Subject: Hospital delivery robot with a closed cabinet

Hello,

We supply hospitals with transport systems, and fit robots with our own route software and charging docks. Nurses still walk sterile goods and drugs from store to ward. We need a self-driving delivery robot with a locked cabinet: 150 a year, at about €15,000 each.

It carries 100 kg in at least 150 litres. That includes trays 350 mm square on two shelves, with 20 kg on each. The inside must wipe clean, and the outside gets hospital disinfectant every day. Only staff with a card, or a key if the power fails, may open it.

It shares corridors with beds and visitors, so please keep it within 600 mm wide, 1,000 long and 1,400 high, and under 125 kg empty. It must turn round in a lift car 1,100 mm wide. It drives at up to 1 m/s, climbs 5 degree ramps fully loaded, and keeps its grip across 10 mm dips at lift doors and floor joints. It runs 8 hours between charges.

It must stop before it touches a person, and must never drive down a stair. ISO 3691-4 applies. With a flat battery, one person must be able to push it aside.

Our docks exist already. They press two sprung contacts against the robot's front, one 35 mm above the other, with the midpoint 127.5 mm above the floor. Each needs a bare, flat contact face at least 60 mm wide and 8 mm high. They charge at up to 29 V and 15 A.

We know you as a sheet-metal and machine shop. Tooling for the whole robot has to stay under €25,000, and one fitter with a helper should be able to build it on ordinary trestles. Hospital technicians change fuses on the ward; everything else can wait for the workshop.

Could you send us a proposal?

Kind regards

## Design

**1. What the ramp and the lift ask for**

I take 100 kg empty, so 200 kg loaded. On the ramp, with 2% rolling resistance and 0.3 m/s² of acceleration, the pull is 200 x 9.81 x (0.087 + 0.02) + 60 = 270 N. On two 150 mm drive wheels that is 135 x 0.075 = 10.1 N m each.

The lift decides where the axle goes. Driven wheels at the rear with casters in front are simplest, but with the axle 345 mm further back the nose would sweep a circle of 1.56 m. An axle near the middle, with rounded corners, sweeps 995 mm. That needs casters at both ends, six wheels in all.

**2. Keeping six wheels on an uneven floor**

On a rigid chassis the front and rear casters bridge a dip, and the drive wheels hang in it. Drive wheels pressed down by springs alone would cure that. But at a friction of 0.4 the ramp needs 338 N on each tyre, which leaves an empty robot only about 300 N on four casters.

So each drive wheel shares a rocker with a rear caster. The pivot is 220 mm behind the wheel and 125 mm ahead of the caster, so the cargo's weight presses the tyre down too. A spring under the deck adds to it:

- Rate: 81,500 x 3.5⁴ / (8 x 26.5³ x 9) = 9.1 N/mm. Fitted at 82.2 mm from 105 free, it gives 208 N.
- Even with no load on the rear caster, it holds 208 x 125 / 220 = 118 N on the tyre.
- Loaded, I estimate 400 N on each tyre, so the ramp asks for a friction of 0.34.

The ramp's foot sets the swing. With the front casters leading, it tilts the body by 340 x tan 5° / 560, or 3.0 degrees, against the rockers. Rubber buffers stop them at 3.2. A 10 mm dip uses about 2.

**3. Drive within a 534 mm width**

A 200 W servo motor with a brake is 140 mm long. From the wheel carrier's inner face to the robot's middle there is only 120 mm, so two motors can't lie in line with the axle. Each therefore lies lengthwise behind a 20:1 right-angle gearbox. Both are catalogue units, which suits the price better than special hub motors.

| At each wheel | Needed | Given |
|---|---|---|
| Torque on the ramp | 10.1 N m | 0.64 x 20 x 0.9 = 11.5; rated at 11 |
| Peak torque | – | 25 N m; the gearbox takes 28 |
| Speed | 1 m/s | 3,000 / 20 = 150 rpm, or 1.18 m/s |
| Brake, parked on the ramp | 6.4 N m | 1.3 x 20 = 26 N m |

The gearbox carries no wheel load. A C45 shaft runs in two 6204 bearings 34 mm apart. With half the loaded robot on one wheel, the outer bearing sees 981 x 78 / 34 = 2.3 kN, well within its static rating of 6.55 kN. The shaft sees 981 x 44 / 785 = 55 MPa there, where C45 endures some 120 in rotating bending under a pressed ring.

**4. A strong floor under a light cabinet**

A 5 mm steel base plate and a 6 mm aluminium deck are tied by six posts, with the battery, drives and power parts between them. The cabinet is a welded frame of 25 x 3 mm aluminium tube. Its floor bearers stand over the posts, so the cargo's weight goes straight down. Self-supporting sheet walls would lose much of their stiffness at the door opening. With the frame, the panels can be 1.5 mm aluminium, held by buttons.

The bay is a welded stainless liner of 174 litres. Its floor is flush with the door sill, so it wipes out. The opening is 409 mm wide, and the shelves are 420 x 396 mm.

The door is on the left side, because the nose holds the electronics and the rear holds the service points. A slam lock holds it, and a folded guard covers the gap at the bolt.

**5. Covers within €25,000 of tooling**

An injection mould for a nose almost a metre tall would take more than the whole budget. Three hollow vacuum-forming tools make the nose, base nose and rear cover from ABS. They ask for 1 degree of draft and generous corners. The nose starts as 8 mm sheet, since I count on 3.3 mm after stretching. Side panels, roof and door stay folded aluminium, with no tools of their own.

**6. Seeing people and stairs**

The scanner stands in a slot between base and nose, open to the front and both sides. The wall behind it leaves about 250 degrees clear. The safety relay watches the speed and chooses the field. On the level I estimate a stop from 1 m/s in 410 mm, for which 600 mm would do. Down the ramp, grip at 0.4 and rolling leave 320 + 44 - 192 = 172 N to stop the 225 kg that the brief allows. That takes 650 mm, or 750 with 0.1 s of reaction, so at 1 m/s the field reaches 1,000 mm ahead. From 0.5 m/s the robot needs 214 mm there, and has 250. At a standstill and for turns on the spot the field is 50 mm, so that a lift's wall can't hold the robot in mid-turn, and the relay holds the robot's corners to 0.15 m/s, from which they stop in some 22 mm. Two drop sensors look at the floor 1,000 mm ahead of the front casters, since 750 would leave nothing to spare on the ramp. Four more look down close to the casters. Bumpers at both ends stop the robot on contact.

The emergency stop cuts the drive power. A protective stop removes torque, closes the brakes and resets itself. A key at the rear pulls both brakes off by cable, without power.

**7. Energy and wiring**

A 25.6 V, 40 Ah pack used down to 20% gives 819 Wh, or 8.2 hours at an estimated 100 W. An ideal diode and a relay keep the dock contacts dead when the robot is away from its dock.

The motor cables loop round the front of the drivers' tray to follow the rockers. Leads pass up to the nose through two lined notches in the deck. The nose's and rear cover's leads have plugs and 600 mm of slack, so both can stand on the floor.

**Making**

- Base plate, bridges, ribs: 5 mm S235, laser cut; bridges folded; welded together and coated.
- Rockers, carriers, posts: 6061 bar, sawn and milled. One rocker shape serves both sides.
- Shafts: C45, turned, with ground seats.
- Wheels: turned 6061 hubs with a polyurethane tread moulded on.
- Frame: 6063 tube, welded. The panels' keyholes are cut afterwards, so welding can't shift them.
- Panels, roof, door: 5052 sheet, laser cut, folded, powder coated.
- Liner: 304 sheet. Its rear wall is welded on, as our brake can't fold so deep a U.
- Band, window, lenses: polycarbonate, bent hot.
- Door pull: printed.
- Bought: motors, gearboxes, casters, battery, scanner, relay, computer, screen, lock, bumpers.

**Assembly and service**

1. Fit bumpers and front casters to the welded base.
2. Build both rockers on their shaft, lower them in and screw on the posts.
3. Add drivers, power board, contactors and scanner.
4. Stand the springs in the rockers and lay on the deck and the frame. The frame's six screws, tightened in turn, draw them down, so no press is needed.
5. Fit slot wall, base nose, roof, left panel, liner, shelves, lock and electronics.
6. Hang the finished nose on its ledge. Fit door, brake release and rear cover.
7. Lift in the battery from below and hang the right panel.

Four screws free the rear cover, and with it the power board's four fuses. Battery, wheels and motors need a workshop lift.

**Check against the brief**

The model doesn't yet have the tail's scanner, the 50 Ah pack, the nose's ballast, the buffers' wider gap and the cut-outs under the gearboxes. Its release waits for these, for the quotes, for the rear bumper's travel and for an answer on the pack's own fuse.

| Target | Verdict |
|---|---|
| 600 x 1,000 x 1,400 mm | Met: 534 x 874 over the bumpers, 1,238 over the stop button |
| Turn within 1,100 mm | Met: the body sweeps 995. The scanner's slow-speed field reaches 100 mm past the front bumper and so almost to the walls: 449 + 100 of 550 mm at the nose's corner. The field for turns on the spot takes 449 + 50 = 499 |
| 150 litres, 350 mm trays | Met: 174 litres, 409 mm opening |
| 100 kg, 20 kg a shelf | To be tested |
| Under 125 kg empty | About 100 kg estimated, and 110 by the model's volumes, before the ballast, the tail's scanner and the larger pack; to be weighed |
| 1 m/s | Met by motor speed |
| 5 degree ramp | Torque met, also at 225 kg with the ballast: a steady climb takes 225 x 9.81 x (0.087 + 0.02) x 0.075 / 2 = 8.9 N m of the rated 11, and a start 11.4 of the peak 25. Swing, with under 0.2 degrees to spare, and grip, of which that start asks 152 / 400 = 0.38, to be tested |
| 10 mm dips | Swing met; grip to be tested |
| 8 hours | To be tested. The tail's scanner takes some 8 W more, which leaves 819 / 108 = 7.6 hours. The pack must become one of 50 Ah, used down to 10%: 1,152 / 108 = 10.7 hours when new, and 8.5 when aged to 80%. Its room under the deck has to be checked. Before that, the 100 W must be worked out from the share of driving: computer, screen, radio, sensors and lights are rated at 67 W, and rolling at 1 m/s takes 39 W, without relay, contactors, brakes and losses |
| Stops before touching a person | Ahead: to be tested, on the level and down the ramp, where the field's 1,000 mm covers the stop in 750. Behind, and beside the tail as it turns: missed; only unrated ultrasonic sensors and the bumper guard these, so reversing is held to 0.12 m/s, from which it stops in 21 mm down the ramp. The rear cover's screws lie 24 mm behind the bumper's face, but it isn't shown that a bumper 27 mm deep yields 21 after it switches. Its maker must give that travel; if it is less, the bumper must be deeper or reversing slower. The tail needs a safety scanner; its place, and a field for the 52 mm left in the lift, have to be worked out |
| Stairs, ISO 3691-4 | To be tested; the scanner's, drop sensors' and relay's safety ratings must be certified. A stair below a ramp is to be tested too: the two far drop sensors see it 1,000 mm ahead, against the stop in 750 |
| Pushed by one person | Release provided; force to be tested |
| Locked cabinet | Card and key provided; prying to be tested |
| Disinfectant | To be tested on stressed ABS and polycarbonate |
| Inside wipes clean; two people build it on trestles | To be tested |
| Fuses on the ward | Met for the power board's four; missed for the 50 A fuse inside the battery pack. May that one wait for the workshop? |
| Dock contacts | Height and size met: 69 x 9 mm flat. To be tested: the dock's reach, as the faces lie some 25 mm behind the bumper's, and a steady 15 A. A 15 A charging fuse would run at its full rating, so it is 20 A and loaded to 75%; its leads of 2.5 mm² and the charge socket are for 20 A too |
| €15,000, €25,000 tooling | Not costed; catalogue drives, folded panels and formed covers serve them. Both need quotes before release, with the mould for the wheels' tread counted as tooling |

Weak spots, all still open:

- The springs lighten the nose. An estimated 135 N push at the screen lifts it, when empty, until the buffers meet. The controller keeps starts to 0.5 m/s². People will lean there, so this can't stay: the base nose needs ballast, to be worked out against the 125 kg and the tyres' grip.
- On a twisted floor one front caster goes light. The load left on it has to be worked out together with the ballast.
- The ramp's foot leaves under 0.2 degrees of swing, and at full swing the gearbox clears the base plate by little more than 1 mm. Some 0.5 mm of give in the rear buffer uses that up, so the buffers need a wider gap and the base plate a cut-out under each gearbox.

design.py (build123d, millimetres) builds the pieces and their assembly, and ends with product, the parts list, where each made piece names the folder of its shop programs. Its other words: bodies: what moves as one, the first standing still; joins: how the copies of a body hold; joints: a tree, each at 0 in the pose drawn; stops: copies that meet at the end of a range; loops: pins that close a linkage; couples: gears, screws, belts and cables; rolls: how it runs on the floor; springs: their two ends; cables: drawn only; order: each copy with the way it comes from, and how far; show: about six seconds of the product at work; along: threaded on before the wire is fixed; carries: the load of its use; yearly: how many are made in a year; spec: the ratings, loads, sizes and flows of such a product; drives: what moves each axis; tools: tool points with their payload; tolerances: datums, sizes and fits that matter, by piece. Part 1 of 4:

FILE: design.py
"""Hospital delivery robot: a closed cabinet on a two-wheel drive with four casters. The nose points to -y; the origin is on the floor under the drive axle."""
import functools
import math

from build123d import *


# Body
HALF, FRONT, REAR, ROOF, SKIRT = 240, -395, 425, 1215, 40.5
NOSE_R, TAIL_R, EDGE_R, LIP_R = 115, 50, 25, 8
NOSE_SEAM, TAIL_SEAM, SEAM_GAP = -137, 374, 0.5  # joints between formed covers and flat panels
SLOT_FLOOR, SLOT_CEILING = 162, 233
DRAFT = 1  # on the formed covers
NOSE_WALL, COVER_WALL, SKIN = 3.3, 3, 1.5
TAN, SEC = math.tan(math.radians(DRAFT)), 1 / math.cos(math.radians(DRAFT))

# Head: "up" runs along the sloped face from the brow
BROW, SLOPE, CREST_R = 1017, 48, 30
DISH_W, DISH_H, DISH_R, DISH_DEPTH, DISH_RUN = 304, 154, 16, 10, 14
SCREEN_W, SCREEN_H, SCREEN_UP = 250, 140, 111
SCREEN_CASE, SCREEN_FOAM, SCREEN_GASKET, SCREEN_BOSS_X, SCREEN_BOSS_UP = 20, 3, 2, 143, 48
EYE_UP, EYE_D, EYE_HOLE, EYE_BORE = 233, 38, 24, 14
STOP_X, STOP_Y, PANEL_HOLE = -172, -180, 22.5  # IEC 60947-5-1 hole for 22 mm devices

# Nose fittings
BAND_Z, BAND_H, BAND_END, BAND_T, BAND_WRAP = 929.5, 71, -315, 2, 71.5
PORT_W, PORT_H = 244, 37
WINDOW_H, WINDOW_WRAP = 100, 80
SPEAKER_Y, SPEAKER_Z, RIM_D, RIM_H, GRILLE_D, GRILLE_T = -215, 928, 95, 11, 80, 2
SPEAKER_HOLE, SPEAKER_CIRCLE, SPEAKER_FLANGE = 64, 84, 3
STRIP_Y, STRIP_Z, STRIP_W, STRIP_L, STRIP_T = -180, 460, 20, 350, 1.5
SOUND_HOLE, SOUND_CIRCLE, LAMPS, LAMP_HOLE = 18, 44, 14, 10
SONAR_D, SONAR_PITCH, SONAR_Z, TAIL_SONAR_Z, TAIL_SONAR_TURN = 16, 26, 604, 327, 20
BACK_SONAR_PITCH = 110  # three more look straight back

# Base nose and bumpers
SCANNER_Y, SCANNER_W, SCANNER_HOLE, SCANNER_D = -307, 100, 104, 74
SCANNER_BASE, SCANNER_BODY, SCANNER_HEAD, SCANNER_SCREW = 116, 43, 64, 38
CONTACT_L, CONTACT_W, CONTACT_Z, CONTACT_PITCH, CONTACT_PROUD, CONTACT_EDGE = 72, 12, 127.5, 35, 3, 1.5
CONTACT_T, CONTACT_SCREW, BLOCK_T, TERMINAL_L, TERMINAL_HOLE, LUG_T = 12, 22, 10, 8, 12, 1
LENS_Z, LENS_SLOT, LENS_X, LENS_Y = 117, 17, 104, -237
LENS_H, LENS_LAP, LENS_T, LENS_REACH = 28, 8, 2, 75
BUMPER_Z, BUMPER_H, BUMPER_OUT, BUMPER_R, FRONT_BUMPER_END, REAR_BUMPER_END = 58, 31, 27, 11, -228, 300
FRONT_RAIL_T, REAR_RAIL_T, RAIL_H, RAIL_SCREW_X, COVER_FOOT, FRONT_LEAD, REAR_LEAD, LEAD_HOLE = 8, 5, 25, 35, 74, -242, 364, 8
RAIL_HOLE, DRIVER_HOLE = 5.5, 14  # the rails are screwed on from behind; the driver passes through the bridges' legs
BOSS_D, BOSS_SPOTS = 16, ((118, -360), (205, -272))
DROP_X, DROP_Y, REAR_DROP_X, REAR_DROP_Y, DROP_D, DROP_H = 90, -364, 96, 398, 12, 22  # the sensors that look down for a stair's edge
SIGHT_X, SIGHT_Y, SIGHT_Z, SIGHT_TILT = 85, -372, 952, 44  # two more look through the band's port at the floor 1000 ahead of the front casters

# Chassis
PLATE, BASE_Z, BASE_HALF, TONGUE = 5, 25, 224, 55
BASE_TOP = BASE_Z + PLATE
CASTER_X, FRONT_CASTER, REAR_CASTER, CASTER_H, CASTER_D, TRAIL = 145, -315, 345, 95, 75, 25
CASTER_HOLES, CASTER_ROOM, CASTER_TURNS = (60, 44), 68, (0, 180, 180, 180)
BRIDGE_TOP, BRIDGE_LEG, BRIDGE_HOLES = CASTER_H + PLATE, 194, (140, 70)
FRONT_LEG, REAR_LEG, CASTER_NOTCH = FRONT_CASTER + CASTER_ROOM + PLATE, 262, (84, 50)
FRONT_TAB, REAR_TAB, TAB_W = -266, 320, 26
POST_D, POST_X, POST_YS = 20, 198, (-97.5, 120, 220)
RIB_X, RIB_H, BRACE_H = POST_X - (POST_D + PLATE) / 2, 55, 140
DECK_Z, DECK_T = 235, 6
DECK_TOP = DECK_Z + DECK_T
DECK_WINDOW_W, DECK_WINDOWS = 180, ((10, 150), (280, 110))  # middle and length of each
CHASE_X, CHASE_W, CHASE_DEPTH = 100, 84, 21
FOOT_X, FOOT_YS, FOOT_IN = 217, (-118, 175), 209.5
STRAP_Y, STRAP_REACH, STRAP_TAIL = 385, 32, 18  # the antistatic strap's tail drags on the floor
BATTERY_Y, BATTERY_SIZE, TRAY_T, TRAY_EARS, BATTERY_HOLES = -152, (300, 158, 115), 3, (360, 116), (332, 96)
BRACKET_T, EAR_X, EAR_HOLES, STRAP_W, CLINCH_HOLE = 2, 172, (326, 36), 56, 5.4
BATTERY_PAD, PAD_X, PAD_ROOM = (36, 50, 6), 128, 4
BATTERY_PLUGS = {"power": (-110, 60, (30, 20, 18)), "bus": (-136, 60, (14, 16, 12))}  # on its top: place and size
TRAY_Y, TRAY_L, TRAY_HALF, TRAY_FOOT, TRAY_TOP, TRAY_LIP, TRAY_HOLES = 117, 106, 104, 125, 138, 15, (230, 82)
DRIVER_X, DRIVER_Y, DRIVER_SIZE, DRIVER_PITCH, DRIVER_PLUG = 48, TRAY_Y + 7, (72, 94, 34), 106, (21, 24, 10)  # end plugs: across, height, reach
CONTACTOR_X, CONTACTOR_Y, CONTACTOR_D, CONTACTOR_PITCH, POWER_Y, POWER_LIFT = 96, 340, 40, 70, 352, 10
POWER_BOARD, CONTROL_BOARD, BOARD_T, BOARD_EDGE, BOARD_LIFT = (110, 140), (110, 90), 1.6, 5, 12
FUSE_YS, FUSE_PEG, SOCKET_PEG, SOCKET_PEG_AT = (50, -30, -46, 28), 2.4, 1.8, (5.62, 3.48)  # pegs of the ATO fuse holders and of the Mega-Fit header
POWER_PLUGS = {"battery": (-28, 50), "drives": (30, 50), "socket": (30, 28), "dock": (36, -12), "converters": (30, -30), "controls": (12, -60), "controller": (34, -60)}
CONTROL_PLUGS = {"supply": (-34, -36), "safety": (-22, -36), "charger": (-10, -36), "drives": (13, -36), "rear sensors": (25, -36),
                 "corner lights": (46, -20), "left bar": (46, 0), "lock": (46, 20), "right bar": (-46, 0), "computer": (-30, 36), "front sensors": (-14, 36)}

# Drive, for the side at +x
WHEEL_D, WHEEL_W, WHEEL_X, HUB_D, HUB_W, HUB_HOLES, HUB_HOLE = 150, 40, 192, 136, 30, 80, 20
AXLE = WHEEL_D / 2
RATIO = 20
CARRIER_X, CARRIER_L, CARRIER_W, CARRIER_FOOT = 120, 58, 68, 32
BEARING_D, BEARING_BORE, BEARING_W, BEARING_X, COLLAR_L, COLLAR_D = 47, 20, 14, 127, 20, 26  # 6204, with C3 clearance as both rings sit tight
BEARING_SEAT, SHAFT_SEAT = BEARING_D - 0.02, BEARING_BORE + 0.01  # the middles of N7 and k6
OUTER_BEARING_X = BEARING_X + BEARING_W + COLLAR_L
FLANGE, PILOT_D, FLANGE_CIRCLE, STUB_D, STUB_X = 60, 50, 70, 14, 97  # 60 mm servo flange
FIT, END_PLAY = 0.04, 0.3
CAP_D, CAP_T, CAP_CIRCLE, SEAL_D, SEAL_W, SLEEVE_D = 64, 9, 56, 35, 7, 25  # DIN 3760 seal 25 x 35 x 7
SHAFT_END = WHEEL_X + HUB_W - 0.5
HUB_KEY, STUB_KEY = (6, 22, 3.5, 206), (5, 20, 3, 110)  # DIN 6885 A: width, length, depth in the shaft, place
GEAR_X, MOTOR_Y, MOTOR_L = 45, 62, 140
LEVER_Z, LEVER_ARM, LEVER_SWING, ANCHOR_Z = -84, 45, 10, -40  # the brake's hand lever and its cable's anchor, from the motor's flange

# Rocker, for the side at +x. It has the drive wheel at its front end and a caster at its rear, so that all six wheels keep the floor.
# A preloaded spring under the deck presses the drive wheel down, also where a twisted floor takes the body's weight off this side.
# The pivot lies well behind the bay's middle, so that body and load hold the nose down against the springs.
ROCKER_X, ROCKER_W, ROCKER_H, ROCKER_FRONT, ROCKER_REAR, ROCKER_SLOT, ROCK = 158, 57.6, 30, -42, 385, 5, 3.2
WAIST_W, WAIST_YS = 44, (60, 160)  # clear of the middle post
PIVOT_Y, PIVOT_Z, PIVOT_POST_W, PIVOT_BAR, PIVOT_D, SPIGOT_D, PIVOT_PLAY = POST_YS[2], 140, 30, 20, 16, 12, 0.4
BUSH_D, BUSH_L, BUSH_FLANGE = 18, 17, (24, 1)
ROCKER_LOW = PIVOT_Z - ROCKER_H / 2
CARRIER_TOP, CARRIER_HOLES = ROCKER_LOW + ROCKER_SLOT - AXLE, (22, 44)
CASTER_BLOCK, BLOCK_PITCH, CASTER_TAP = (76, 60, ROCKER_LOW + ROCKER_SLOT - CASTER_H), 36, 16
BUFFER_YS, BUFFER_H, BUFFER_Z = (95, 305), 15, 175.2
SPRING_Y, SPRING_D, SPRING_WIRE, SPRING_COILS, SPRING_FREE = BUFFER_YS[0], 30, 3.5, 9, 105  # it stands round the front buffer and its post
SPRING_SEAT_D, SPRING_SEAT_DEPTH = SPRING_D + 1, 2.2  # the front buffer meets this pocket's floor
SPRING_Z = ROCKER_LOW + ROCKER_H - SPRING_SEAT_DEPTH
SPRING_L = DECK_Z - SPRING_Z

# Cabinet
TUBE, TUBE_WALL = 25, 3
UPRIGHT_X = HALF - SKIN - TUBE / 2
BAY_FRONT, BAY_REAR, BAY_FLOOR, BAY_TOP = -110, 347, DECK_TOP + TUBE, 1165
FRAME_FRONT, FRAME_REAR, FRAME_TOP = BAY_FRONT - TUBE, BAY_REAR + TUBE, BAY_TOP + TUBE
FRONT_UPRIGHT, REAR_UPRIGHT, TOP_RAIL = BAY_FRONT - TUBE / 2, BAY_REAR + TUBE / 2, BAY_TOP + TUBE / 2
CROSS_L, CROSS_ZS, CROSS_TAP, NOSE_SCREW_X = 2 * UPRIGHT_X - TUBE, (330, 1040), 150, 192
NOSE_BLOCK_H, BLOCK_INSERT, RIVNUTS, RIVNUT_NECK = 20, (6, 12), {5: (7, 11), 6: (9, 12)}, 5  # rivet nuts: diameter and length as set
NOSE_SCREW_HOLE = 8
STUD_ZS, WALL_SCREW_Z, ROOF_HALF = (285, 640, 1130), 256, 199.5
BUTTON_NECK, BUTTON_NECK_L, BUTTON_D, BUTTON_H, BUTTON_SLOT, PANEL_LIFT = 7.5, TUBE_WALL + 0.5, 13, 8, (1.5, 1.2), 14
KEYHOLE_MOUTH, KEYHOLE_SLOT = 15, 9
GUTTER_Z, GUTTER_W, GUTTER_H, ROOF_FLANGE = 1155, 22, 11, 24
LIP_SEAL_W, LIP_SEAL_T, LIP_SEAL_L, LIP_SEAL_BEAD = 12, 2, 502, 1
LEDGE_HALF, LEDGE_L, LEDGE_TOP = 195, 28, ROOF - 4
PEG_X, PEG_Y, PEG_D, PEG_L = 100, -152.5, 14, 8
BATTEN, BATTEN_WALL, BATTEN_L, BATTEN_XS = 20, 2, 470, (-170, 0, 170)
LINER_T, LINER_FLOOR, LINER_R, LINER_BACK, LINER_SEAM, JAMB_X, JAMB_W, GASKET_T, GASKET_W = 0.8, 2, 3, -235, -210, 212, 21, 6, 10
LINER_ROOM, LINER_HOLE, LINER_WASHER = 6, 9, 2  # the liner lies on the battens and against the front rails; room behind and above takes both weldments' errors
SILL = BAY_FLOOR + BATTEN + LINER_FLOOR  # the floor is flush with the jamb's sill, and wipes out over it
LINER_TOP = BAY_TOP - LINER_ROOM
LINER_W, LINER_H, WALL_H = BAY_REAR - BAY_FRONT - LINER_ROOM, LINER_TOP - SILL + JAMB_W, LINER_TOP - LINER_FLOOR - SILL
LINER_Y, LINER_Z, WALL_Z = BAY_FRONT + LINER_W / 2, LINER_TOP - LINER_H / 2, SILL + WALL_H / 2
RUNNER_ZS, RUNNER_L, RUNNER_W, SHELF_L, SHELF_W, SHELF_H, SHELF_X = (470, 560, 760, 850), 410, 36, 420, 396, 16, -14
SHELF_TAB, SHELF_TAB_PITCH, RUNNER_SLOT, RUNNER_T = (30, 4), 300, (34, 5), 2
BAY_Y, DOOR_Z = (BAY_FRONT + BAY_REAR) / 2, (BAY_FLOOR + BAY_TOP) / 2
DOOR_W, DOOR_H, DOOR_T, DOOR_GAP, DOOR_SWING, BOND = 450, 894, 24, 2.5, 110, 0.1
DOOR_Y = BAY_REAR - DOOR_GAP - DOOR_W / 2
DOG_ZS, DOG_REACH, DOG_HOLE = (520, 880), 11, 13  # two pins in the rear upright hold the shut door, also with its hinges unscrewed
HINGE_X, HINGE_Y, HINGE_ZS, HINGE_PITCH, HINGE_HOLE = HALF + 5, REAR_UPRIGHT - 14, (450, 950), 30, 14
HINGE_SCREW_ZS = [z + k * HINGE_PITCH / 2 for z in HINGE_ZS for k in (-1, 1)]
STAY_T, STAY_W, STAY_PIVOT, STAY_NECK, STAY_FLANGE, STAY_POST_L, STAY_REACH = 3, 24, 10, 3.5, (18, 2), 42, 17
STAY_Z, STAY_DROP, STAY_PITCH, STIFFENER = BAY_TOP - STAY_POST_L, 14, 40, (20, DOOR_T - 2 * SKIN, 260)
STAY_PIN, STAY_EYE = Vector(POST_X, 160), Vector(HALF - DOOR_T - STAY_REACH, HINGE_Y - 140)  # on the frame, and on the shut door
STAY_L = ((STAY_EYE - (HINGE_X, HINGE_Y)).rotate(Axis.Z, DOOR_SWING) + (HINGE_X, HINGE_Y) - STAY_PIN).length  # eye to pin with the door wide open
PULL_Y, PULL_Z, PULL_W, PULL_H = -65, 860, 34, 110
LATCH_Z, LATCH_PITCH, LATCH_THROW, KEY_Y, KEYHOLE_D = 740, 70, 12, -160, 14
BOLT_X, BOLT_SIZE, BOLT_REACH, BOLT_BEVEL, BOLT_HOLE = 228, (10, 8), TUBE + 9, 40, 17  # a sprung slam bolt: the door pushes it back by its bevel
STRIKE_IN, STRIKE_L, STRIKE_SLOT, STRIKE_PLAY, GUARD_W, GUARD_GAP = 23.5, 200, (11.5, 12), 0.5, 18, 1
READER_Y, READER_Z, ANTENNA_Z = -228, 780, 1090
SPACER_L, DEVICE_L, VENT_Z, VENT_SIZE, TAIL_HOLE = 50, 42, 1110, (100, 6), 7
MAIN_X, SOCKET_X, SWITCH_Z, RESET_X, RESET_Z = -10, 80, 195, 100, 990
WELL_W, WELL_H, WELL_R, WELL_DEPTH = 156, 66, 12, 15  # main switch and charge socket lie sunk in it, so that a wall meets the bumper only
RELEASE_Z, RELEASE_SIZE, RELEASE_PITCH, RELEASE_DISC, RELEASE_BARREL, RELEASE_HOLE, RELEASE_TURN = CROSS_ZS[1], (60, 70, 44), 80, 50, 24, 28, 90
RELEASE_DRUM, RELEASE_EYE, RELEASE_CABLE_ZS = 12, 4.2, (30.5, 36)
LANE_X, INNER_LANE, SADDLE = 179, 106, (20, 48)

# Electronics plate in the nose: middle across, height, body size, screw pitch
PANEL_T, PANEL_HALF = 3, 168
COMPUTER, ROUTER, AMPLIFIER = (55, 740, (190, 130, 50), 204), (-110, 800, (70, 60, 26), 84), (-110, 700, (70, 50, 24), 84)
CONVERTER_24, CONVERTER_12, CONVERTER_5 = (-27, 575, (50, 80, 32), 64), (-110, 430, (74, 74, 32), 88), (-110, 570, (60, 50, 22), 74)
SAFETY_RELAY = (0, 430, (90, 96, 90), 104)
CONTROL_X, CONTROL_Z, PANEL_WINDOW_Z = 70, 580, 940
CAMERA_SIZE, CAMERA_Y, CAMERA_PITCH = (115, 65, 40), -355, 44  # level and 60 degrees up and down: it sees the roof's height from 0.2 m ahead on, the floor from 0.55
CAMERA_Z = BAND_Z - CAMERA_SIZE[2] / 2
ARM_W, ARM_T, ARM_SIDE, ARM_SCREW_Z, ARM_TAB_W, ARM_CROSS = 76, 3, 18, 940, 30, 30

X, Y, Z = Vector(1, 0, 0), Vector(0, 1, 0), Vector(0, 0, 1)
SIDES = (-1, 1)  # the robot's right, then its left
UP = (Align.CENTER, Align.CENTER, Align.MIN)
DOWN = (Align.CENTER, Align.CENTER, Align.MAX)


def sin(angle):
    return math.sin(math.radians(angle))


def cos(angle):
    return math.cos(math.radians(angle))


def facing(point, way, across=None):
    """A place whose z axis points along way."""
    way = Vector(way)
    return Plane(point, across or (X if abs(way.X) < 1e-6 else Z.cross(way)), way).location


def corners(wide, long):
    return [(i * wide / 2, j * long / 2) for i in SIDES for j in SIDES]


def ring(diameter, count, start=0):
    return [(diameter / 2 * cos(start + k * 360 / count), diameter / 2 * sin(start + k * 360 / count)) for k in range(count)]


def flank(side, y, z):
    """On the nose's drafted side wall, facing out."""
    return facing((side * (HALF - (NOSE_SEAM - y) * TAN), y, z), (side * cos(DRAFT), -sin(DRAFT), 0))


def tail_corner(side, z):
    """On the rear cover's rounded corner, facing out."""
    middle = Vector(side * (HALF - (REAR - TAIL_R - TAIL_SEAM) * TAN - TAIL_R * SEC), REAR - TAIL_R, z)
    way = Vector(side * cos(TAIL_SONAR_TURN), sin(TAIL_SONAR_TURN), 0)
    return facing(middle + way * TAIL_R, way)


def lens_slot(side):
    """The middle of a corner lens's slot, facing out along the diagonal, and the slot's length seen from there."""
    lean, way = (LENS_Z - SKIRT) * TAN, Vector(side, -1, 0).normalized()
    a, b = Vector(side * LENS_X, FRONT + lean, LENS_Z), Vector(side * (HALF - lean), LENS_Y, LENS_Z)
    middle, crown = (a + b) / 2, Vector(side * (HALF - NOSE_R), FRONT + NOSE_R, LENS_Z) + way * NOSE_R
    return facing(middle + way * (crown - middle).dot(way), way), round(abs((b - a).dot(Z.cross(way))))


FACE = facing((0, FRONT, BROW), (0, -sin(SLOPE), cos(SLOPE)))
DISH = FACE * Pos(0, SCREEN_UP, -DISH_DEPTH)
EYE = FACE * Pos(0, EYE_UP)
STOP = facing((STOP_X, STOP_Y, ROOF - (NOSE_SEAM - STOP_Y) * TAN), (0, -sin(DRAFT), cos(DRAFT)))
CONTACTS = facing((0, FRONT + (CONTACT_Z - SKIRT) * TAN, CONTACT_Z), (0, -cos(DRAFT), sin(DRAFT)))
SPEAKERS = [flank(s, SPEAKER_Y, SPEAKER_Z) for s in SIDES]
STRIPS = [flank(s, STRIP_Y, STRIP_Z) for s in SIDES]
KEYHOLE = flank(1, KEY_Y, LATCH_Z + 18)
NOSE_SONARS = [facing((0, FRONT, SONAR_Z + k * SONAR_PITCH / 2), -Y) for k in SIDES]
TAIL_SONARS = [tail_corner(s, TAIL_SONAR_Z + k * SONAR_PITCH / 2) for s in SIDES for k in SIDES]
BACK_SONARS = [facing((k * BACK_SONAR_PITCH, REAR, TAIL_SONAR_Z), Y) for k in (-1, 0, 1)]
WELL = facing(((MAIN_X + SOCKET_X) / 2, REAR - WELL_DEPTH, SWITCH_Z), Y)
TAIL_DEVICES = [facing(point, Y) for point in ((MAIN_X, REAR - WELL_DEPTH, SWITCH_Z), (RESET_X, REAR, RESET_Z), (SOCKET_X, REAR - WELL_DEPTH, SWITCH_Z))]
RELEASE = facing((0, FRAME_REAR, RELEASE_Z), Y)
CAMERA = Pos(0, CAMERA_Y, CAMERA_Z)
SIGHTS = [Pos(s * SIGHT_X, SIGHT_Y, SIGHT_Z) * Rot(-SIGHT_TILT, 0, 0) for s in SIDES]
TAIL_SCREWS = [facing((s * CROSS_TAP, REAR, z), Y) for z in CROSS_ZS for s in SIDES]
VENTS = [facing((s * 70, REAR, VENT_Z + k * 14), Y) for s in SIDES for k in range(3)]
MODULES = (COMPUTER, ROUTER, AMPLIFIER, CONVERTER_24, CONVERTER_12, CONVERTER_5, SAFETY_RELAY)


def board_holes(size):
    """One in each corner, and one in the middle of each long edge."""
    wide, long = size[0] - 2 * BOARD_EDGE, size[1] - 2 * BOARD_EDGE
    return corners(wide, long) + [(s * wide / 2, 0) if long > wide else (0, s * long / 2) for s in SIDES]


def section(points, thick, radii=None):
    """The section of a folded sheet: one face runs through points, and the metal lies to its left. radii: inside, one for each bend."""
    points = [Vector(p) for p in points]
    lefts = [Z.cross(b - a).normalized() for a, b in zip(points, points[1:])]
    shifts = [lefts[0], *((a + b) / (1 + a.dot(b)) for a, b in zip(lefts, lefts[1:])), lefts[-1]]
    others = [p + s * thick for p, s in zip(points, shifts)]
    with BuildSketch() as sheet:
        Polygon(*points, *others[::-1], align=None)
        for k, radius in enumerate(radii or [thick] * (len(points) - 2), 1):
            outer, inner = (points[k], others[k]) if lefts[k - 1].cross(lefts[k]).Z > 0 else (others[k], points[k])
            fillet(sheet.vertices().sort_by_distance(outer)[0], radius + thick)
            fillet(sheet.vertices().sort_by_distance(inner)[0], radius)
    return sheet.sketch


def hat(half, height, foot, thick):
    """A hat section that stands on y = 0."""
    return section([(-foot, 0), (thick - half, 0), (thick - half, height - thick), (half - thick, height - thick), (half - thick, 0), (foot, 0)], thick)


def channel(wide, deep, thick):
    """A U section whose back lies on y = 0."""
    return section([(-wide / 2, deep), (-wide / 2, 0), (wide / 2, 0), (wide / 2, deep)], thick)


def holes(places, diameter, depth):
    """Round holes in the piece being built, depth to each side of each place."""
    with Locations(*places):
        Cylinder(diameter / 2, 2 * depth, mode=Mode.SUBTRACT)


def tap_depths(size, depth):
    """Length of full thread, tap drill, and depth of that drill for a blind thread."""
    pitch = {3: 0.5, 4: 0.7, 5: 0.8, 6: 1, 8: 1.25}[size]
    return depth, round(size - pitch + 0.01, 1), depth + math.ceil(2.5 * pitch)


def blind(places, diameter, depth):
    """Drilled holes with the point of a 140 degree drill, along -z of each place."""
    point = diameter / 2 / math.tan(math.radians(70))
    with Locations(*places):
        Cylinder(diameter / 2, depth, align=DOWN, mode=Mode.SUBTRACT)
    with Locations(*[p * Pos(0, 0, -depth) * Rot(180, 0, 0) for p in places]):
        Cone(diameter / 2, 0, point, align=UP, mode=Mode.SUBTRACT)


def tapped(places, size, depth):
    """Blind threads along -z of each place."""
    depth, drill, drilled = tap_depths(size, depth)
    blind(places, drill, drilled)
    with Locations(*places):
        Cylinder(size / 2, depth, align=DOWN, mode=Mode.SUBTRACT)


def turned(profile):
    """The half section of a round piece about z, from (diameter, z) points."""
    with BuildSketch(Plane.XZ) as half:
        Polygon(*[(d / 2, z) for d, z in profile], align=None)
    return half.sketch


# ---------------------------------------------------------------- covers

def cover_plan(seam, end, radius, inset, past=0):
    """The drafted outline of nose or rear cover from above: from the seam (and past it) to its end."""
    way = 1 if end > seam else -1
    wide, narrow = HALF - inset * SEC + past * TAN, HALF - inset * SEC - (abs(end - seam) - inset) * TAN
    with BuildSketch() as plan:
        Polygon(*[(-wide, seam - way * past), (wide, seam - way * past), (narrow, end - way * inset), (-narrow, end - way * inset)][::way], align=None)
        fillet(plan.vertices().group_by(Axis.Y)[-1 if way > 0 else 0], radius - inset)
    return plan.sketch


def border(faces):
    """The edges round a patch of faces."""
    edges = [e for f in faces for e in f.edges()]
    return [e for e in edges if sum(e.is_same(other) for other in edges) == 1]


def sloped(body):
    return [f for f in body.faces().filter_by(GeomType.PLANE) if f.normal_at().dot(Plane(FACE).z_dir) > 0.999]


@functools.cache
def nose_body(inset=0, past=0):
    """Nose and head as one solid, inset from the skin."""
    back, run = NOSE_SEAM + past, NOSE_SEAM - FRONT + 10
    top, bottom = ROOF - inset * SEC, SLOT_CEILING + inset * SEC
    with BuildPart() as body:
        extrude(Plane.XY.offset(SLOT_FLOOR) * cover_plan(NOSE_SEAM, FRONT, NOSE_R, inset, past), ROOF, dir=Z)
        with BuildSketch(Plane.YZ) as side:
            Polygon((back, top + past * TAN), (FRONT - 10, top - run * TAN), (FRONT - 10, bottom + run * TAN), (back, bottom - past * TAN), align=None)
            with Locations(Pos(FRONT, BROW) * Rot(0, 0, SLOPE) * Pos(0, -inset)):
                Rectangle(900, 400, align=(Align.CENTER, Align.MIN), mode=Mode.SUBTRACT)
            fillet(side.vertices().sort_by(Axis.Y)[-2], CREST_R - inset)
        extrude(amount=HALF + 20, both=True, mode=Mode.INTERSECT)
        fillet([e for e in border([f for f in body.faces() if f.normal_at().Z > 0.5]) if e.center().Y < back - 1], EDGE_R - inset)
        fillet([e for e in body.faces().sort_by(Axis.Z)[0].edges() if e.center().Y < back - 1], LIP_R - inset)
        # the dish that the screen lies in
        wall = math.atan2(DISH_DEPTH, DISH_RUN)
        floor = DISH * Pos(0, 0, -inset)
        for rise in (0, DISH_DEPTH + 1):
            grow = inset * math.tan(wall / 2) + rise / math.tan(wall)
            with BuildSketch(Plane(floor).offset(rise)):
                RectangleRounded(DISH_W + 2 * grow, DISH_H + 2 * grow, DISH_R + grow)
        loft(ruled=True, mode=Mode.SUBTRACT)
        fillet(max(sloped(body), key=lambda f: len(f.inner_wires())).inner_wires()[0].edges(), 8 - inset)
        fillet(min(sloped(body), key=lambda f: len(f.inner_wires())).edges(), 6 + inset)
    return body.part


NOSE_HOLES = (
    ([EYE], EYE_HOLE), ([STOP], PANEL_HOLE), (NOSE_SONARS, SONAR_D),
    ([KEYHOLE], KEYHOLE_D),  # for the latch's override key
    ([s * Pos(p) for s in SPEAKERS for p in [(0, 0), *ring(SOUND_CIRCLE, 6)]], SOUND_HOLE),
    ([s * Pos(p) for s in SPEAKERS for p in ring(SPEAKER_CIRCLE, 4, 45)], 3.4),
    ([s * Pos(0, (k - (LAMPS - 1) / 2) * STRIP_L / LAMPS) for s in STRIPS for k in range(LAMPS)], LAMP_HOLE),  # the lamps shine through these
)


def make_nose_shell():
    with BuildPart() as shell:
        add(nose_body())
        add(nose_body(NOSE_WALL, 5), mode=Mode.SUBTRACT)
        with BuildSketch(DISH):
            RectangleRounded(SCREEN_W, SCREEN_H, 3)
        extrude(amount=6, both=True, mode=Mode.SUBTRACT)
        with Locations((0, BAND_END, BAND_Z)):
            Box(3 * HALF, 200, BAND_H, align=(Align.CENTER, Align.MAX, Align.CENTER), mode=Mode.SUBTRACT)
        for places, diameter in NOSE_HOLES:
            holes(places, diameter, 6)
    return shell.part


def base_body(inset=0, past=0):
    """The base nose as one solid, inset from the skin and running on behind the seam."""
    grow, back = past * TAN - inset * SEC, NOSE_SEAM + 20 + 2 * past
    with BuildPart() as body:
        with BuildSketch(Plane.XY.offset(SKIRT - past)) as plan:
            Polygon((-HALF - grow, FRONT - grow), (HALF + grow, FRONT - grow), (HALF + grow, back), (-HALF - grow, back), align=None)
            fillet(plan.vertices().group_by(Axis.Y)[0], NOSE_R + grow)
        extrude(amount=SLOT_FLOOR - SKIRT - inset + past, taper=DRAFT)
        fillet([e for e in body.faces().sort_by(Axis.Z)[-1].edges() if e.center().Y < NOSE_SEAM], LIP_R - inset)
    return body.part


def make_base_cover():
    with BuildPart() as cover:
        add(base_body())
        add(base_body(COVER_WALL, 5), mode=Mode.SUBTRACT)
        split(bisect_by=Plane.XZ.offset(-NOSE_SEAM), keep=Keep.TOP)
        with Locations((0, FRONT_BUMPER_END + 1, COVER_FOOT)):  # room for the bumper's rail
            Box(3 * HALF, 400, 100, align=(Align.CENTER, Align.MAX, Align.MAX), mode=Mode.SUBTRACT)
        with BuildSketch(Pos(0, SCANNER_Y, SLOT_FLOOR)):
            RectangleRounded(SCANNER_HOLE, SCANNER_HOLE, 4)
        with BuildSketch(CONTACTS):
            with GridLocations(1, CONTACT_PITCH, 1, 2):
                SlotOverall(CONTACT_L + 0.4, CONTACT_W + 0.4)
        extrude(amount=5, both=True, mode=Mode.SUBTRACT)
        for side in SIDES:
            place, length = lens_slot(side)
            with BuildSketch(place):
                SlotOverall(length, LENS_SLOT)
            extrude(amount=LENS_REACH, both=True, mode=Mode.SUBTRACT)
    return cover.part


def tail_body(inset=0, past=0):
    """The rear cover as one solid, inset from the skin; past the seam and the foot it runs on, with draft."""
    back, run, top, foot = TAIL_SEAM - past, REAR - TAIL_SEAM + 10, ROOF - inset * SEC, COVER_FOOT - past
    with BuildPart() as body:
        extrude(cover_plan(TAIL_SEAM, REAR, TAIL_R, inset, past), ROOF + 20, dir=Z)
        with BuildSketch(Plane.YZ):
            Polygon((back, foot - past / 2), (REAR + 10, foot), (REAR + 10, top - run * TAN), (back, top + past * TAN), align=None)
        extrude(amount=HALF + 20, both=True, mode=Mode.INTERSECT)
        fillet([e for e in body.faces().sort_by(Axis.Z)[-1].edges() if e.center().Y > back + 0.5], EDGE_R - inset)
        # the well, with walls at 45 degrees
        for rise in (0, WELL_DEPTH + 1):
            grow = inset * math.tan(math.pi / 8) + rise
            with BuildSketch(Plane(WELL).offset(rise - inset)):
                RectangleRounded(WELL_W + 2 * grow, WELL_H + 2 * grow, WELL_R + grow)
        loft(ruled=True, mode=Mode.SUBTRACT)
        fillet(body.faces().filter_by(Plane.XZ).sort_by(Axis.Y)[-1].inner_wires()[0].edges(), 8 - inset)
        fillet(body.faces().filter_by(Plane.XZ).sort_by(Axis.Y)[-2].edges(), 6 + inset)
    return body.part


def make_rear_cover():
    with BuildPart() as cover:
        add(tail_body())
        add(tail_body(COVER_WALL, 5), mode=Mode.SUBTRACT)
        holes(TAIL_SONARS + BACK_SONARS, SONAR_D, 6)
        holes(TAIL_DEVICES, PANEL_HOLE, 6)  # main switch, reset button, charge socket
        holes([RELEASE * Pos(0, 0, REAR - FRAME_REAR)], RELEASE_HOLE, 6)  # the brake release's key barrel
        holes(TAIL_SCREWS, TAIL_HOLE, 6)  # wide, since the plastic grows more than the frame
        with BuildSketch(*VENTS):
            SlotOverall(*VENT_SIZE)
        extrude(amount=6, both=True, mode=Mode.SUBTRACT)
    return cover.part


def side_panel(door):
    """The panel at +x: rolled over at the roof, with two feet folded under. It hangs in the uprights' keyholes; a screw in each foot locks it."""
    front, rear, hem = NOSE_SEAM + SEAM_GAP, TAIL_SEAM - SEAM_GAP, SKIRT + 2 * SKIN
    with BuildPart() as panel:
        profile = section([(FOOT_IN, SKIRT), (HALF, SKIRT), (HALF, ROOF), (ROOF_HALF + SEAM_GAP, ROOF)], SKIN, [SKIN, EDGE_R - SKIN])
        extrude(Plane.XZ.offset(-front) * profile, rear - front, dir=Y)
        with BuildSketch(Plane.YZ):
            with Locations((0, hem)):
                Rectangle(WHEEL_D + 10, 20, align=(Align.CENTER, Align.MAX))
            with Locations((REAR_BUMPER_END - 30, hem), (REAR_BUMPER_END - 1, COVER_FOOT)):
                Rectangle(200, 50, align=(Align.MIN, Align.MAX))
            if door:
                with Locations((BAY_Y, DOOR_Z)):
                    RectangleRounded(BAY_REAR - BAY_FRONT + 2, BAY_TOP - BAY_FLOOR + 2, 2)
        extrude(amount=HALF + 1, mode=Mode.SUBTRACT)
        holes([facing((HALF, y, z), X) for y in (FRONT_UPRIGHT, REAR_UPRIGHT) for z in STUD_ZS], 4, 3)  # flush-head studs
        holes([Pos(FOOT_X, y, SKIRT) for y in FOOT_YS], 7.1, 3)  # clinch standoffs
        if door:
            holes([facing((HALF, REAR_UPRIGHT, z), X) for z in HINGE_SCREW_ZS], 5.5, 3)
    return panel.part


def make_left_panel():  # with the door's opening
    return side_panel(True)


def make_right_panel():
    with BuildPart() as panel:
        mirror(side_panel(False), Plane.YZ)
    return panel.part


def make_roof():
    """Its rear flange ends in a gutter, which takes what comes through the rear cover's seam to both sides, 80 outside the contactors and over the casters' openings.
    Its side flanges stiffen it and carry the seals; under a leaning hand they come down on the frame's top rails."""
    front, rear = FRAME_FRONT - SKIN, FRAME_REAR + SKIN
    with BuildPart() as roof:
        gutter = [(rear + GUTTER_W, GUTTER_Z + GUTTER_H), (rear + GUTTER_W, GUTTER_Z), (rear, GUTTER_Z)]
        extrude(Plane.YZ * section([*gutter, (rear, ROOF), (front, ROOF), (front, BAY_TOP + 3)], SKIN), ROOF_HALF - 2 * SKIN, both=True)
        extrude(Plane((0, BAY_Y, ROOF), X, Y) * channel(2 * ROOF_HALF, ROOF_FLANGE, SKIN), (rear - front) / 2 - 2 * SKIN, both=True)  # side flanges
        holes([facing((s * CROSS_TAP, y, TOP_RAIL), Y) for s in SIDES for y in (FRAME_FRONT, FRAME_REAR)], 6, 3)
    return roof.part


def lip_seal():
    """An angle whose leg sticks to the roof's side flange at x = 0; the side panel is lowered onto the bead of its lip, to z = 0."""
    leg, thick = LIP_SEAL_W, LIP_SEAL_T
    with BuildPart() as seal:
        with BuildSketch(Plane.XZ):
            Polygon((0, 0), (0, -leg), (thick, -leg), (thick, -thick), (leg, -thick), (leg, 0), (leg - 3, LIP_SEAL_BEAD), (leg - 5, LIP_SEAL_BEAD), (leg - 8, 0), align=None)
        extrude(amount=LIP_SEAL_L / 2, both=True)
    return seal.part


BUTTON_PROFILE = [(BUTTON_NECK, 0), (BUTTON_NECK, BUTTON_NECK_L), (BUTTON_D - 1.6, BUTTON_NECK_L), (BUTTON_D, BUTTON_NECK_L + 0.8), (BUTTON_D, BUTTON_H)]


def make_panel_button():  # screwed on a side panel's stud, with thread lock
    with BuildPart() as button:
        revolve(turned([(4, 0), *BUTTON_PROFILE, (4, BUTTON_H)]), Axis.Z)
        with Locations((0, 0, BUTTON_H)):
            Box(2 * BUTTON_D, *BUTTON_SLOT, align=DOWN, mode=Mode.SUBTRACT)
    return button.part


def make_nose_ledge():  # the nose hangs on it while it is screwed on; it takes a blow on the stop button into the frame
    """Bedded in sealant against the roof, it leads what comes through the nose's seam off at its ends, beside the electronics."""
    root = FRAME_FRONT - SKIN
    with BuildPart() as ledge:
        extrude(Plane.YZ * section([(root, BAY_TOP + 3), (root, LEDGE_TOP), (root - LEDGE_L, LEDGE_TOP)], BRACKET_T), LEDGE_HALF, both=True)
        holes([facing((s * CROSS_TAP, root, TOP_RAIL), Y) for s in SIDES], 6.5, 2 * BRACKET_T)
        holes([Pos(s * PEG_X, PEG_Y, LEDGE_TOP) for s in SIDES], PEG_D + 1, 2 * BRACKET_T)
    return ledge.part


PEG_PROFILE = [(PEG_D, 0), (PEG_D, PEG_L - 2), (PEG_D - 4, PEG_L)]


def make_nose_peg():  # bonded under the nose's roof; it drops into the ledge
    with BuildPart() as peg:
        revolve(turned([(0, 0), *PEG_PROFILE, (0, PEG_L)]), Axis.Z)
    return peg.part


def make_slot_wall():
    """Closes the back of the scanner's slot; it hangs on the front uprights by two ears."""
    half, foot, sill, top = HALF - SKIN - SEAM_GAP, SLOT_FLOOR - 8, DECK_TOP + 2, WALL_SCREW_Z + 10
    with BuildPart() as wall:
        with BuildSketch(Plane.XZ) as outline:
            Polygon((-half, foot), (half, foot), (half, top), (half - TUBE, top), (half - TUBE, sill), (TUBE - half, sill), (TUBE - half, top), (-half, top), align=None)
            fillet(outline.vertices(), 2)
            with Locations(*[(s * UPRIGHT_X, WALL_SCREW_Z) for s in SIDES]):
                Circle(3, mode=Mode.SUBTRACT)
        extrude(amount=SKIN)
    return wall.part


def nose_wrap(inset, thick, wrap):
    """A strip that follows the nose across its front and wrap degrees round each corner."""
    y = FRONT + NOSE_R
    x = HALF - (NOSE_SEAM - y) * TAN - NOSE_R * SEC
    with BuildSketch() as strip:
        add(cover_plan(NOSE_SEAM, FRONT, NOSE_R, inset))
        add(cover_plan(NOSE_SEAM, FRONT, NOSE_R, inset + thick, 5), mode=Mode.SUBTRACT)
        far, out = x + 200 * sin(wrap), y - 200 * cos(wrap)
        Polygon((x, y), (-x, y), (-far, out), (-far, FRONT - 10), (far, FRONT - 10), (far, out), align=None, mode=Mode.INTERSECT)
    return strip.sketch


def make_band():
    with BuildPart() as band:
        extrude(nose_wrap(NOSE_WALL - BAND_T, BAND_T, BAND_WRAP), BAND_H / 2 - 0.3, both=True)
        with BuildSketch(Plane.XZ):
            SlotOverall(PORT_W, PORT_H)
        extrude(amount=-FRONT, mode=Mode.SUBTRACT)
    return band.part


def make_camera_window():
    with BuildPart() as window:
        extrude(nose_wrap(NOSE_WALL, BAND_T, WINDOW_WRAP), WINDOW_H / 2, both=True)
    return window.part


LENS_IN = COVER_WALL * SEC + (LENS_Z + LENS_H / 2 - SKIRT) * TAN


def make_corner_lens():
    with BuildPart() as lens:
        path = [(LENS_X - LENS_LAP, FRONT + LENS_IN), (HALF - LENS_IN, FRONT + LENS_IN), (HALF - LENS_IN, LENS_Y + LENS_LAP)]
        extrude(section(path, LENS_T, [NOSE_R - LENS_IN - LENS_T]), LENS_H / 2, both=True)
    return lens.part


def make_side_strip():
    with BuildPart() as strip:
        with BuildSketch():
            RectangleRounded(STRIP_W, STRIP_L, 4)
        extrude(amount=STRIP_T)
    return strip.part


RIM_OUTSIDE = [(RIM_D - 10, RIM_H), (RIM_D - 4, RIM_H - 1.5), (RIM_D, RIM_H - 6), (RIM_D, 0)]
RIM_INSIDE = [(GRILLE_D + 0.4, RIM_H), (GRILLE_D + 0.4, RIM_H - GRILLE_T), (SPEAKER_HOLE, RIM_H - GRILLE_T), (SPEAKER_HOLE, 0)]
RIM_PILOT = (2.3, 8)


def make_speaker_rim():
    with BuildPart() as rim:
        revolve(turned(RIM_INSIDE + RIM_OUTSIDE[::-1]), Axis.Z)
        blind([facing(p, -Z) for p in ring(SPEAKER_CIRCLE, 4, 45)], *RIM_PILOT)
    return rim.part


def make_speaker_grille():
    with BuildPart() as grille:
        with BuildSketch():
            Circle(GRILLE_D / 2)
            for row, length in ((0, 50), (1, 46), (2, 28)):
                with Locations(*{(0, k * row * 12) for k in SIDES}):
                    SlotOverall(length, 3.5, mode=Mode.SUBTRACT)
        extrude(amount=GRILLE_T)
    return grille.part


BEZEL_H, BEZEL_NECK = 3, 10
BEZEL_OUTSIDE = [(EYE_D - 4, BEZEL_H), (EYE_D, 1), (EYE_D, 0), (EYE_HOLE - 0.2, 0), (EYE_HOLE - 0.2, 0.5 - BEZEL_NECK), (EYE_HOLE - 1.2, -BEZEL_NECK)]
BEZEL_INSIDE = [(EYE_BORE + 4, BEZEL_H), (EYE_BORE, 1), (EYE_BORE, -BEZEL_NECK)]


def make_camera_bezel():
    with BuildPart() as bezel:
        revolve(turned(BEZEL_INSIDE + BEZEL_OUTSIDE[::-1]), Axis.Z)
    return bezel.part


def make_screen_gasket():  # foam, squeezed from 3 to 2
    with BuildPart() as gasket:
        with BuildSketch():
            RectangleRounded(SCREEN_W + 16, SCREEN_H + 12, 6)
            RectangleRounded(SCREEN_W + 1, SCREEN_H + 1, 3, mode=Mode.SUBTRACT)
        extrude(amount=SCREEN_FOAM)
    return gasket.part


def make_screen_clamp():
    with BuildPart() as clamp:
        with BuildSketch():
            RectangleRounded(2 * SCREEN_BOSS_X + 18, 18, 4)
            with GridLocations(2 * SCREEN_BOSS_X, 1, 2, 1):
                Circle(2.5, mode=Mode.SUBTRACT)
        extrude(amount=BRACKET_T)
    return clamp.part


SCREEN_BOSS_L, COVER_BOSS_L, INSERT_HOLE = SCREEN_CASE + SCREEN_GASKET, SLOT_FLOOR - COVER_WALL - BRIDGE_TOP, (5, 12)


def boss(length):
    """Bonded to a cover at z = 0, with a heat-set insert in its free end."""
    with BuildPart() as stub:
        Cylinder(BOSS_D / 2, length, align=UP)
        chamfer(stub.edges().filter_by(GeomType.CIRCLE).sort_by(Axis.Z)[-1], 0.5)
        blind([Pos(0, 0, length)], *INSERT_HOLE)
    return stub.part


def make_screen_boss():
    return boss(SCREEN_BOSS_L)


def make_cover_boss():
    return boss(COVER_BOSS_L)


def nose_block_outline():
    wall = HALF - NOSE_WALL * SEC + (FRAME_FRONT - NOSE_SEAM) * TAN - NOSE_SCREW_X
    with BuildSketch() as outline:
        Polygon((-10, 0), (-10, -17), (wall - 14, -17), (wall - 6, -29), (wall - 29 * TAN, -29), (wall, 0), align=None)
        fillet(outline.vertices().sort_by_distance((wall - 14, -17, 0))[0], 8)
    return outline.sketch


def make_nose_block():  # bonded in the nose's side; a screw from the cargo bay draws it against the frame
    with BuildPart() as block:
        extrude(nose_block_outline(), NOSE_BLOCK_H / 2, both=True)
        blind([facing((0, 0, 0), Y)], *BLOCK_INSERT)
    return block.part


CONTACT_TAP, CONTACT_SEAT = 7.5, CONTACT_T - CONTACT_PROUD - COVER_WALL
BLOCK_SIZE = (90, 51)


def make_charging_strip():
    with BuildPart() as strip:
        with BuildSketch():
            SlotOverall(CONTACT_L, CONTACT_W)
        extrude(amount=CONTACT_T)
        chamfer(strip.faces().sort_by(Axis.Z)[-1].edges(), CONTACT_EDGE)
        tapped([facing((s * CONTACT_SCREW, 0, 0), -Z) for s in SIDES], 4, CONTACT_TAP)
        tapped([facing((0, 0, 0), -Z)], 5, CONTACT_TAP)  # the terminal: spacer and lug are clamped on the brass, with no plastic between
    return strip.part

def make_contact_block():  # the insulator behind the charging strips
    with BuildPart() as block:
        with BuildSketch():
            RectangleRounded(*BLOCK_SIZE, 4)
        extrude(amount=-BLOCK_T)
        with BuildSketch():
            with GridLocations(1, CONTACT_PITCH, 1, 2):
                SlotOverall(CONTACT_L + 0.4, CONTACT_W + 0.4)
        extrude(amount=-CONTACT_SEAT, mode=Mode.SUBTRACT)
        holes([Pos(p) for p in corners(2 * CONTACT_SCREW, CONTACT_PITCH)], 4.5, BLOCK_T)
        holes([Pos(0, k * CONTACT_PITCH / 2) for k in SIDES], TERMINAL_HOLE, BLOCK_T)
    return block.part


def bumper_rail(end, tip, radius, thick, tab, lead):
    """A strip rolled round the front or the rear, flush with the body. Its bumper is bonded on at the bench, and both come off as one spare after four screws from behind."""
    way = 1 if end > 0 else -1
    with BuildPart() as rail:
        extrude(section([(way * HALF, tip), (way * HALF, end), (-way * HALF, end), (-way * HALF, tip)], thick, [radius - thick] * 2), RAIL_H / 2, both=True)
        holes(rail_screws(end, tab, 0), 4, thick + 1)
        holes([facing((HALF, lead, 0), X)], LEAD_HOLE, thick + 1)  # for the bumper's cable
    return rail.part


def rail_screws(end, tab, z):
    return [facing((s * RAIL_SCREW_X, end, z), Y * (1 if end > 0 else -1)) for s in SIDES] + [facing((s * HALF, tab, z), X * s) for s in SIDES]


def make_front_rail():
    return bumper_rail(FRONT, FRONT_BUMPER_END, NOSE_R, FRONT_RAIL_T, FRONT_TAB, FRONT_LEAD)


def make_rear_rail():
    return bumper_rail(REAR, REAR_BUMPER_END, TAIL_R, REAR_RAIL_T, REAR_TAB, REAR_LEAD)


def bumper(end, tip, radius):
    """A safety bumper with closed ends, moulded to its rail's contour."""
    with BuildPart() as edge:
        with BuildLine() as path:
            FilletPolyline((HALF, tip), (HALF, end), (-HALF, end), (-HALF, tip), radius=radius)
        with BuildSketch(Plane.XZ.offset(-tip)) as profile:
            with Locations((HALF + BUMPER_OUT / 2, 0)):
                Rectangle(BUMPER_OUT, BUMPER_H)
            fillet(profile.vertices().group_by(Axis.X)[-1], BUMPER_R)
        sweep(path=path.wire())
    return edge.part


# ---------------------------------------------------------------- chassis

POSTS = [(s * POST_X, y) for y in POST_YS for s in SIDES]
BUFFERS = [(s * ROCKER_X, y) for s in SIDES for y in BUFFER_YS]
DROPS = [(s * x, y) for x, y in ((DROP_X, DROP_Y), (REAR_DROP_X, REAR_DROP_Y)) for s in SIDES]
CONTACTOR_SCREWS = [(x, CONTACTOR_Y + y) for x, y in corners(2 * CONTACTOR_X, CONTACTOR_PITCH)]
POWER = Pos(0, POWER_Y, BRIDGE_TOP + POWER_LIFT) * Rot(0, 0, -90)
POWER_SPACERS = [POWER * Pos(x, y, -POWER_LIFT) for x, y in board_holes(POWER_BOARD)]
BATTERY_SCREWS = [(x, BATTERY_Y + y) for x, y in corners(*BATTERY_HOLES)]
TRAY_SCREWS = [(x, TRAY_Y + y) for x, y in corners(*TRAY_HOLES)]
FEET = [(s * FOOT_X, y) for s in SIDES for y in FOOT_YS]
TRAY_W = BATTERY_SIZE[1] + 1 + 2 * TRAY_T


def make_base_plate():
    with BuildPart() as plate:
        with BuildSketch() as outline:
            with Locations((0, (FRONT_LEG + REAR_LEG) / 2)):
                Rectangle(2 * BASE_HALF, REAR_LEG - FRONT_LEG + 2 * PLATE + 4)
            with Locations((0, FRONT + FRONT_RAIL_T)):
                Rectangle(2 * TONGUE + 24, REAR - REAR_RAIL_T - FRONT - FRONT_RAIL_T, align=(Align.CENTER, Align.MIN))
            with GridLocations(2 * (WHEEL_X + WHEEL_W - 6), 1, 2, 1):
                Rectangle(2 * WHEEL_W, WHEEL_D - 2, mode=Mode.SUBTRACT)
            with GridLocations(2 * (CARRIER_X + CARRIER_L - 4), 1, 2, 1):  # the carriers dip into these
                Rectangle(2 * CARRIER_L, CARRIER_W + 12, mode=Mode.SUBTRACT)
            fillet(outline.vertices(), 8)
            with Locations((0, BATTERY_Y)):  # the battery comes out downward, with its tray and strap; its leads follow it
                RectangleRounded(BATTERY_SIZE[0] + 4, TRAY_W + 3, 6, mode=Mode.SUBTRACT)
                RectangleRounded(2 * EAR_X + 4, STRAP_W + 4, 4, mode=Mode.SUBTRACT)
        extrude(amount=PLATE)
        holes([Pos(p) for p in POSTS], 9, PLATE)
        holes([Pos(p) for p in BATTERY_SCREWS + TRAY_SCREWS + [(0, STRAP_Y)]], 5, PLATE)
        holes([Pos(p) for p in FEET], 5.5, PLATE)
    return plate.part


def bridge(end, rail, leg, tab, edge):
    """Its legs stand on the base plate; its tongue and tabs carry the bumper's rail. edge: the corner of its top between tab and tongue."""
    way, bend = (1 if end > 0 else -1), 2 * PLATE
    tip, wide = end - way * rail, HALF - rail
    with BuildPart() as folded:
        with BuildSketch(Plane.XY.offset(CASTER_H)):
            side = [(wide - bend, leg + way * bend), (wide - bend, tab + way * 30), edge, (CASTER_X - 20, tip - way * bend)]
            Polygon(*(side + [(-x, y) for x, y in side[::-1]])[::way], align=None)
        extrude(amount=PLATE)
        for y, inward, half in ((tip, -way, TONGUE), (leg, way, BRIDGE_LEG)):
            extrude(Plane.YZ * section([(y, BASE_TOP), (y, BRIDGE_TOP), (y + inward * 20, BRIDGE_TOP)][::-inward], PLATE), half, both=True)
        low = BUMPER_Z - RAIL_H / 2
        extrude(Plane.XZ.offset(-tab) * section([(wide, low), (wide, BRIDGE_TOP), (-wide, BRIDGE_TOP), (-wide, low)], PLATE), TAB_W / 2, both=True)
        holes(rail_screws(end, tab, BUMPER_Z), RAIL_HOLE, rail + PLATE + 1)
        holes([facing((s * RAIL_SCREW_X, leg, BUMPER_Z), Y) for s in SIDES], DRIVER_HOLE, PLATE + 1)
    return folded.part


def make_front_bridge():
    """Carries the front casters, the scanner, the drop sensors and the base cover."""
    with BuildPart() as front:
        add(bridge(FRONT, FRONT_RAIL_T, FRONT_LEG, FRONT_TAB, (CASTER_X + 42, FRONT_CASTER - 40)))
        holes([Pos(s * CASTER_X + x, FRONT_CASTER + y, CASTER_H) for s in SIDES for x, y in corners(*CASTER_HOLES)], 6.6, PLATE)
        holes([Pos(x, SCANNER_Y + y, CASTER_H) for x, y in corners(*BRIDGE_HOLES)], 5, PLATE)
        holes([Pos(s * x, y, CASTER_H) for x, y in BOSS_SPOTS for s in SIDES], 5.5, PLATE)
        holes([Pos(x, y, CASTER_H) for x, y in DROPS[:2]], DROP_D + 0.5, PLATE)
    return front.part


def make_rear_bridge():
    """Carries power board, contactors and drop sensors behind the rear cover; the rockers' casters swing through its two notches."""
    wide, reach = CASTER_NOTCH
    with BuildPart() as rear:
        add(bridge(REAR, REAR_RAIL_T, REAR_LEG, REAR_TAB, (ROCKER_X, REAR_TAB + 30)))
        with BuildSketch(Plane.XY.offset(CASTER_H)):
            with Locations(*[(s * ROCKER_X, REAR_CASTER - reach) for s in SIDES]):
                RectangleRounded(wide, 3 * reach, 8, align=(Align.CENTER, Align.MIN))
        extrude(amount=PLATE, mode=Mode.SUBTRACT)
        holes([Pos(x, y, CASTER_H) for x, y in CONTACTOR_SCREWS], 5, PLATE)
        holes(POWER_SPACERS, 3, PLATE)
        holes([Pos(x, y, CASTER_H) for x, y in DROPS[2:]], DROP_D + 0.5, PLATE)
    return rear.part


def make_chassis_rib():
    """Runs from the front bridge to the post before the wheel and is bolted to it high up, so that deck and base plate carry the casters' load as one beam."""
    post, top = POST_YS[0] - FRONT_LEG, BRACE_H + 15
    with BuildPart() as rib:
        with BuildSketch(Plane.YZ) as outline:
            Polygon((6, 0), (post + 18, 0), (post + 15, top), (post - 15, top), (post - 35, RIB_H), (0, RIB_H), (0, 6), align=None)
            fillet(outline.vertices().group_by(Axis.Y)[-1], 8)
            fillet(outline.vertices().sort_by_distance((post - 35, RIB_H))[0], 30)
            with Locations((post, BRACE_H)):
                Circle(4.5, mode=Mode.SUBTRACT)
        extrude(amount=PLATE / 2, both=True)
    return rib.part


POST_L, STOP_POST_L, END_TAP = DECK_Z - BASE_TOP, DECK_Z - BUFFER_Z, 20


def make_deck_post():
    with BuildPart() as post:
        Box(POST_D, POST_D, POST_L, align=UP)
        tapped([Pos(0, 0, POST_L), facing((0, 0, 0), -Z)], 8, END_TAP)
        holes([facing(Z * BRACE_H, X)], 9, POST_D)
    return post.part


def make_pivot_post():
    """The post that holds one end of the rockers' shaft."""
    with BuildPart() as post:
        Box(POST_D, PIVOT_POST_W, POST_L, align=UP)
        tapped([Pos(0, 0, POST_L), facing((0, 0, 0), -Z)], 8, END_TAP)
        holes([facing(Z * (PIVOT_Z - BASE_TOP), X)], SPIGOT_D, POST_D)
    return post.part


def make_buffer_post():
    with BuildPart() as post:
        Cylinder(POST_D / 2, STOP_POST_L, align=UP)
        chamfer(post.edges().filter_by(GeomType.CIRCLE), 0.5)
        tapped([Pos(0, 0, STOP_POST_L), facing((0, 0, 0), -Z)], 6, END_TAP)
    return post.part


# one half of the rockers' shaft, with z as the distance from the robot's middle: shoulder, journal, and the spigot that lies in the post
JOURNAL_END = POST_X - POST_D / 2
JOURNAL_START, SPIGOT_END = JOURNAL_END - ROCKER_W - 2 * BUSH_FLANGE[1] - PIVOT_PLAY, JOURNAL_END + POST_D - 0.5
PIVOT_PROFILE = [(PIVOT_BAR, JOURNAL_START), (PIVOT_D - FIT, JOURNAL_START), (PIVOT_D - FIT, JOURNAL_END - 0.5), (PIVOT_D - FIT - 1, JOURNAL_END),
                 (SPIGOT_D - FIT, JOURNAL_END), (SPIGOT_D - FIT, SPIGOT_END - 1), (SPIGOT_D - FIT - 2, SPIGOT_END)]
PIVOT_TAP = 14


def make_rocker_shaft():
    with BuildPart() as shaft:
        revolve(turned([(0, -SPIGOT_END), *[(d, -z) for d, z in PIVOT_PROFILE[::-1]], *PIVOT_PROFILE, (0, SPIGOT_END)]), Axis.Z)
        tapped([facing(Z * s * SPIGOT_END, Z * s) for s in SIDES], 6, PIVOT_TAP)
    return shaft.part


ROCKER_SLOTS = ((0, CARRIER_W + 0.2), (REAR_CASTER, CASTER_BLOCK[1] + 0.6))
ROCKER_SCREWS = corners(*CARRIER_HOLES) + [(0, REAR_CASTER + s * BLOCK_PITCH / 2) for s in SIDES]
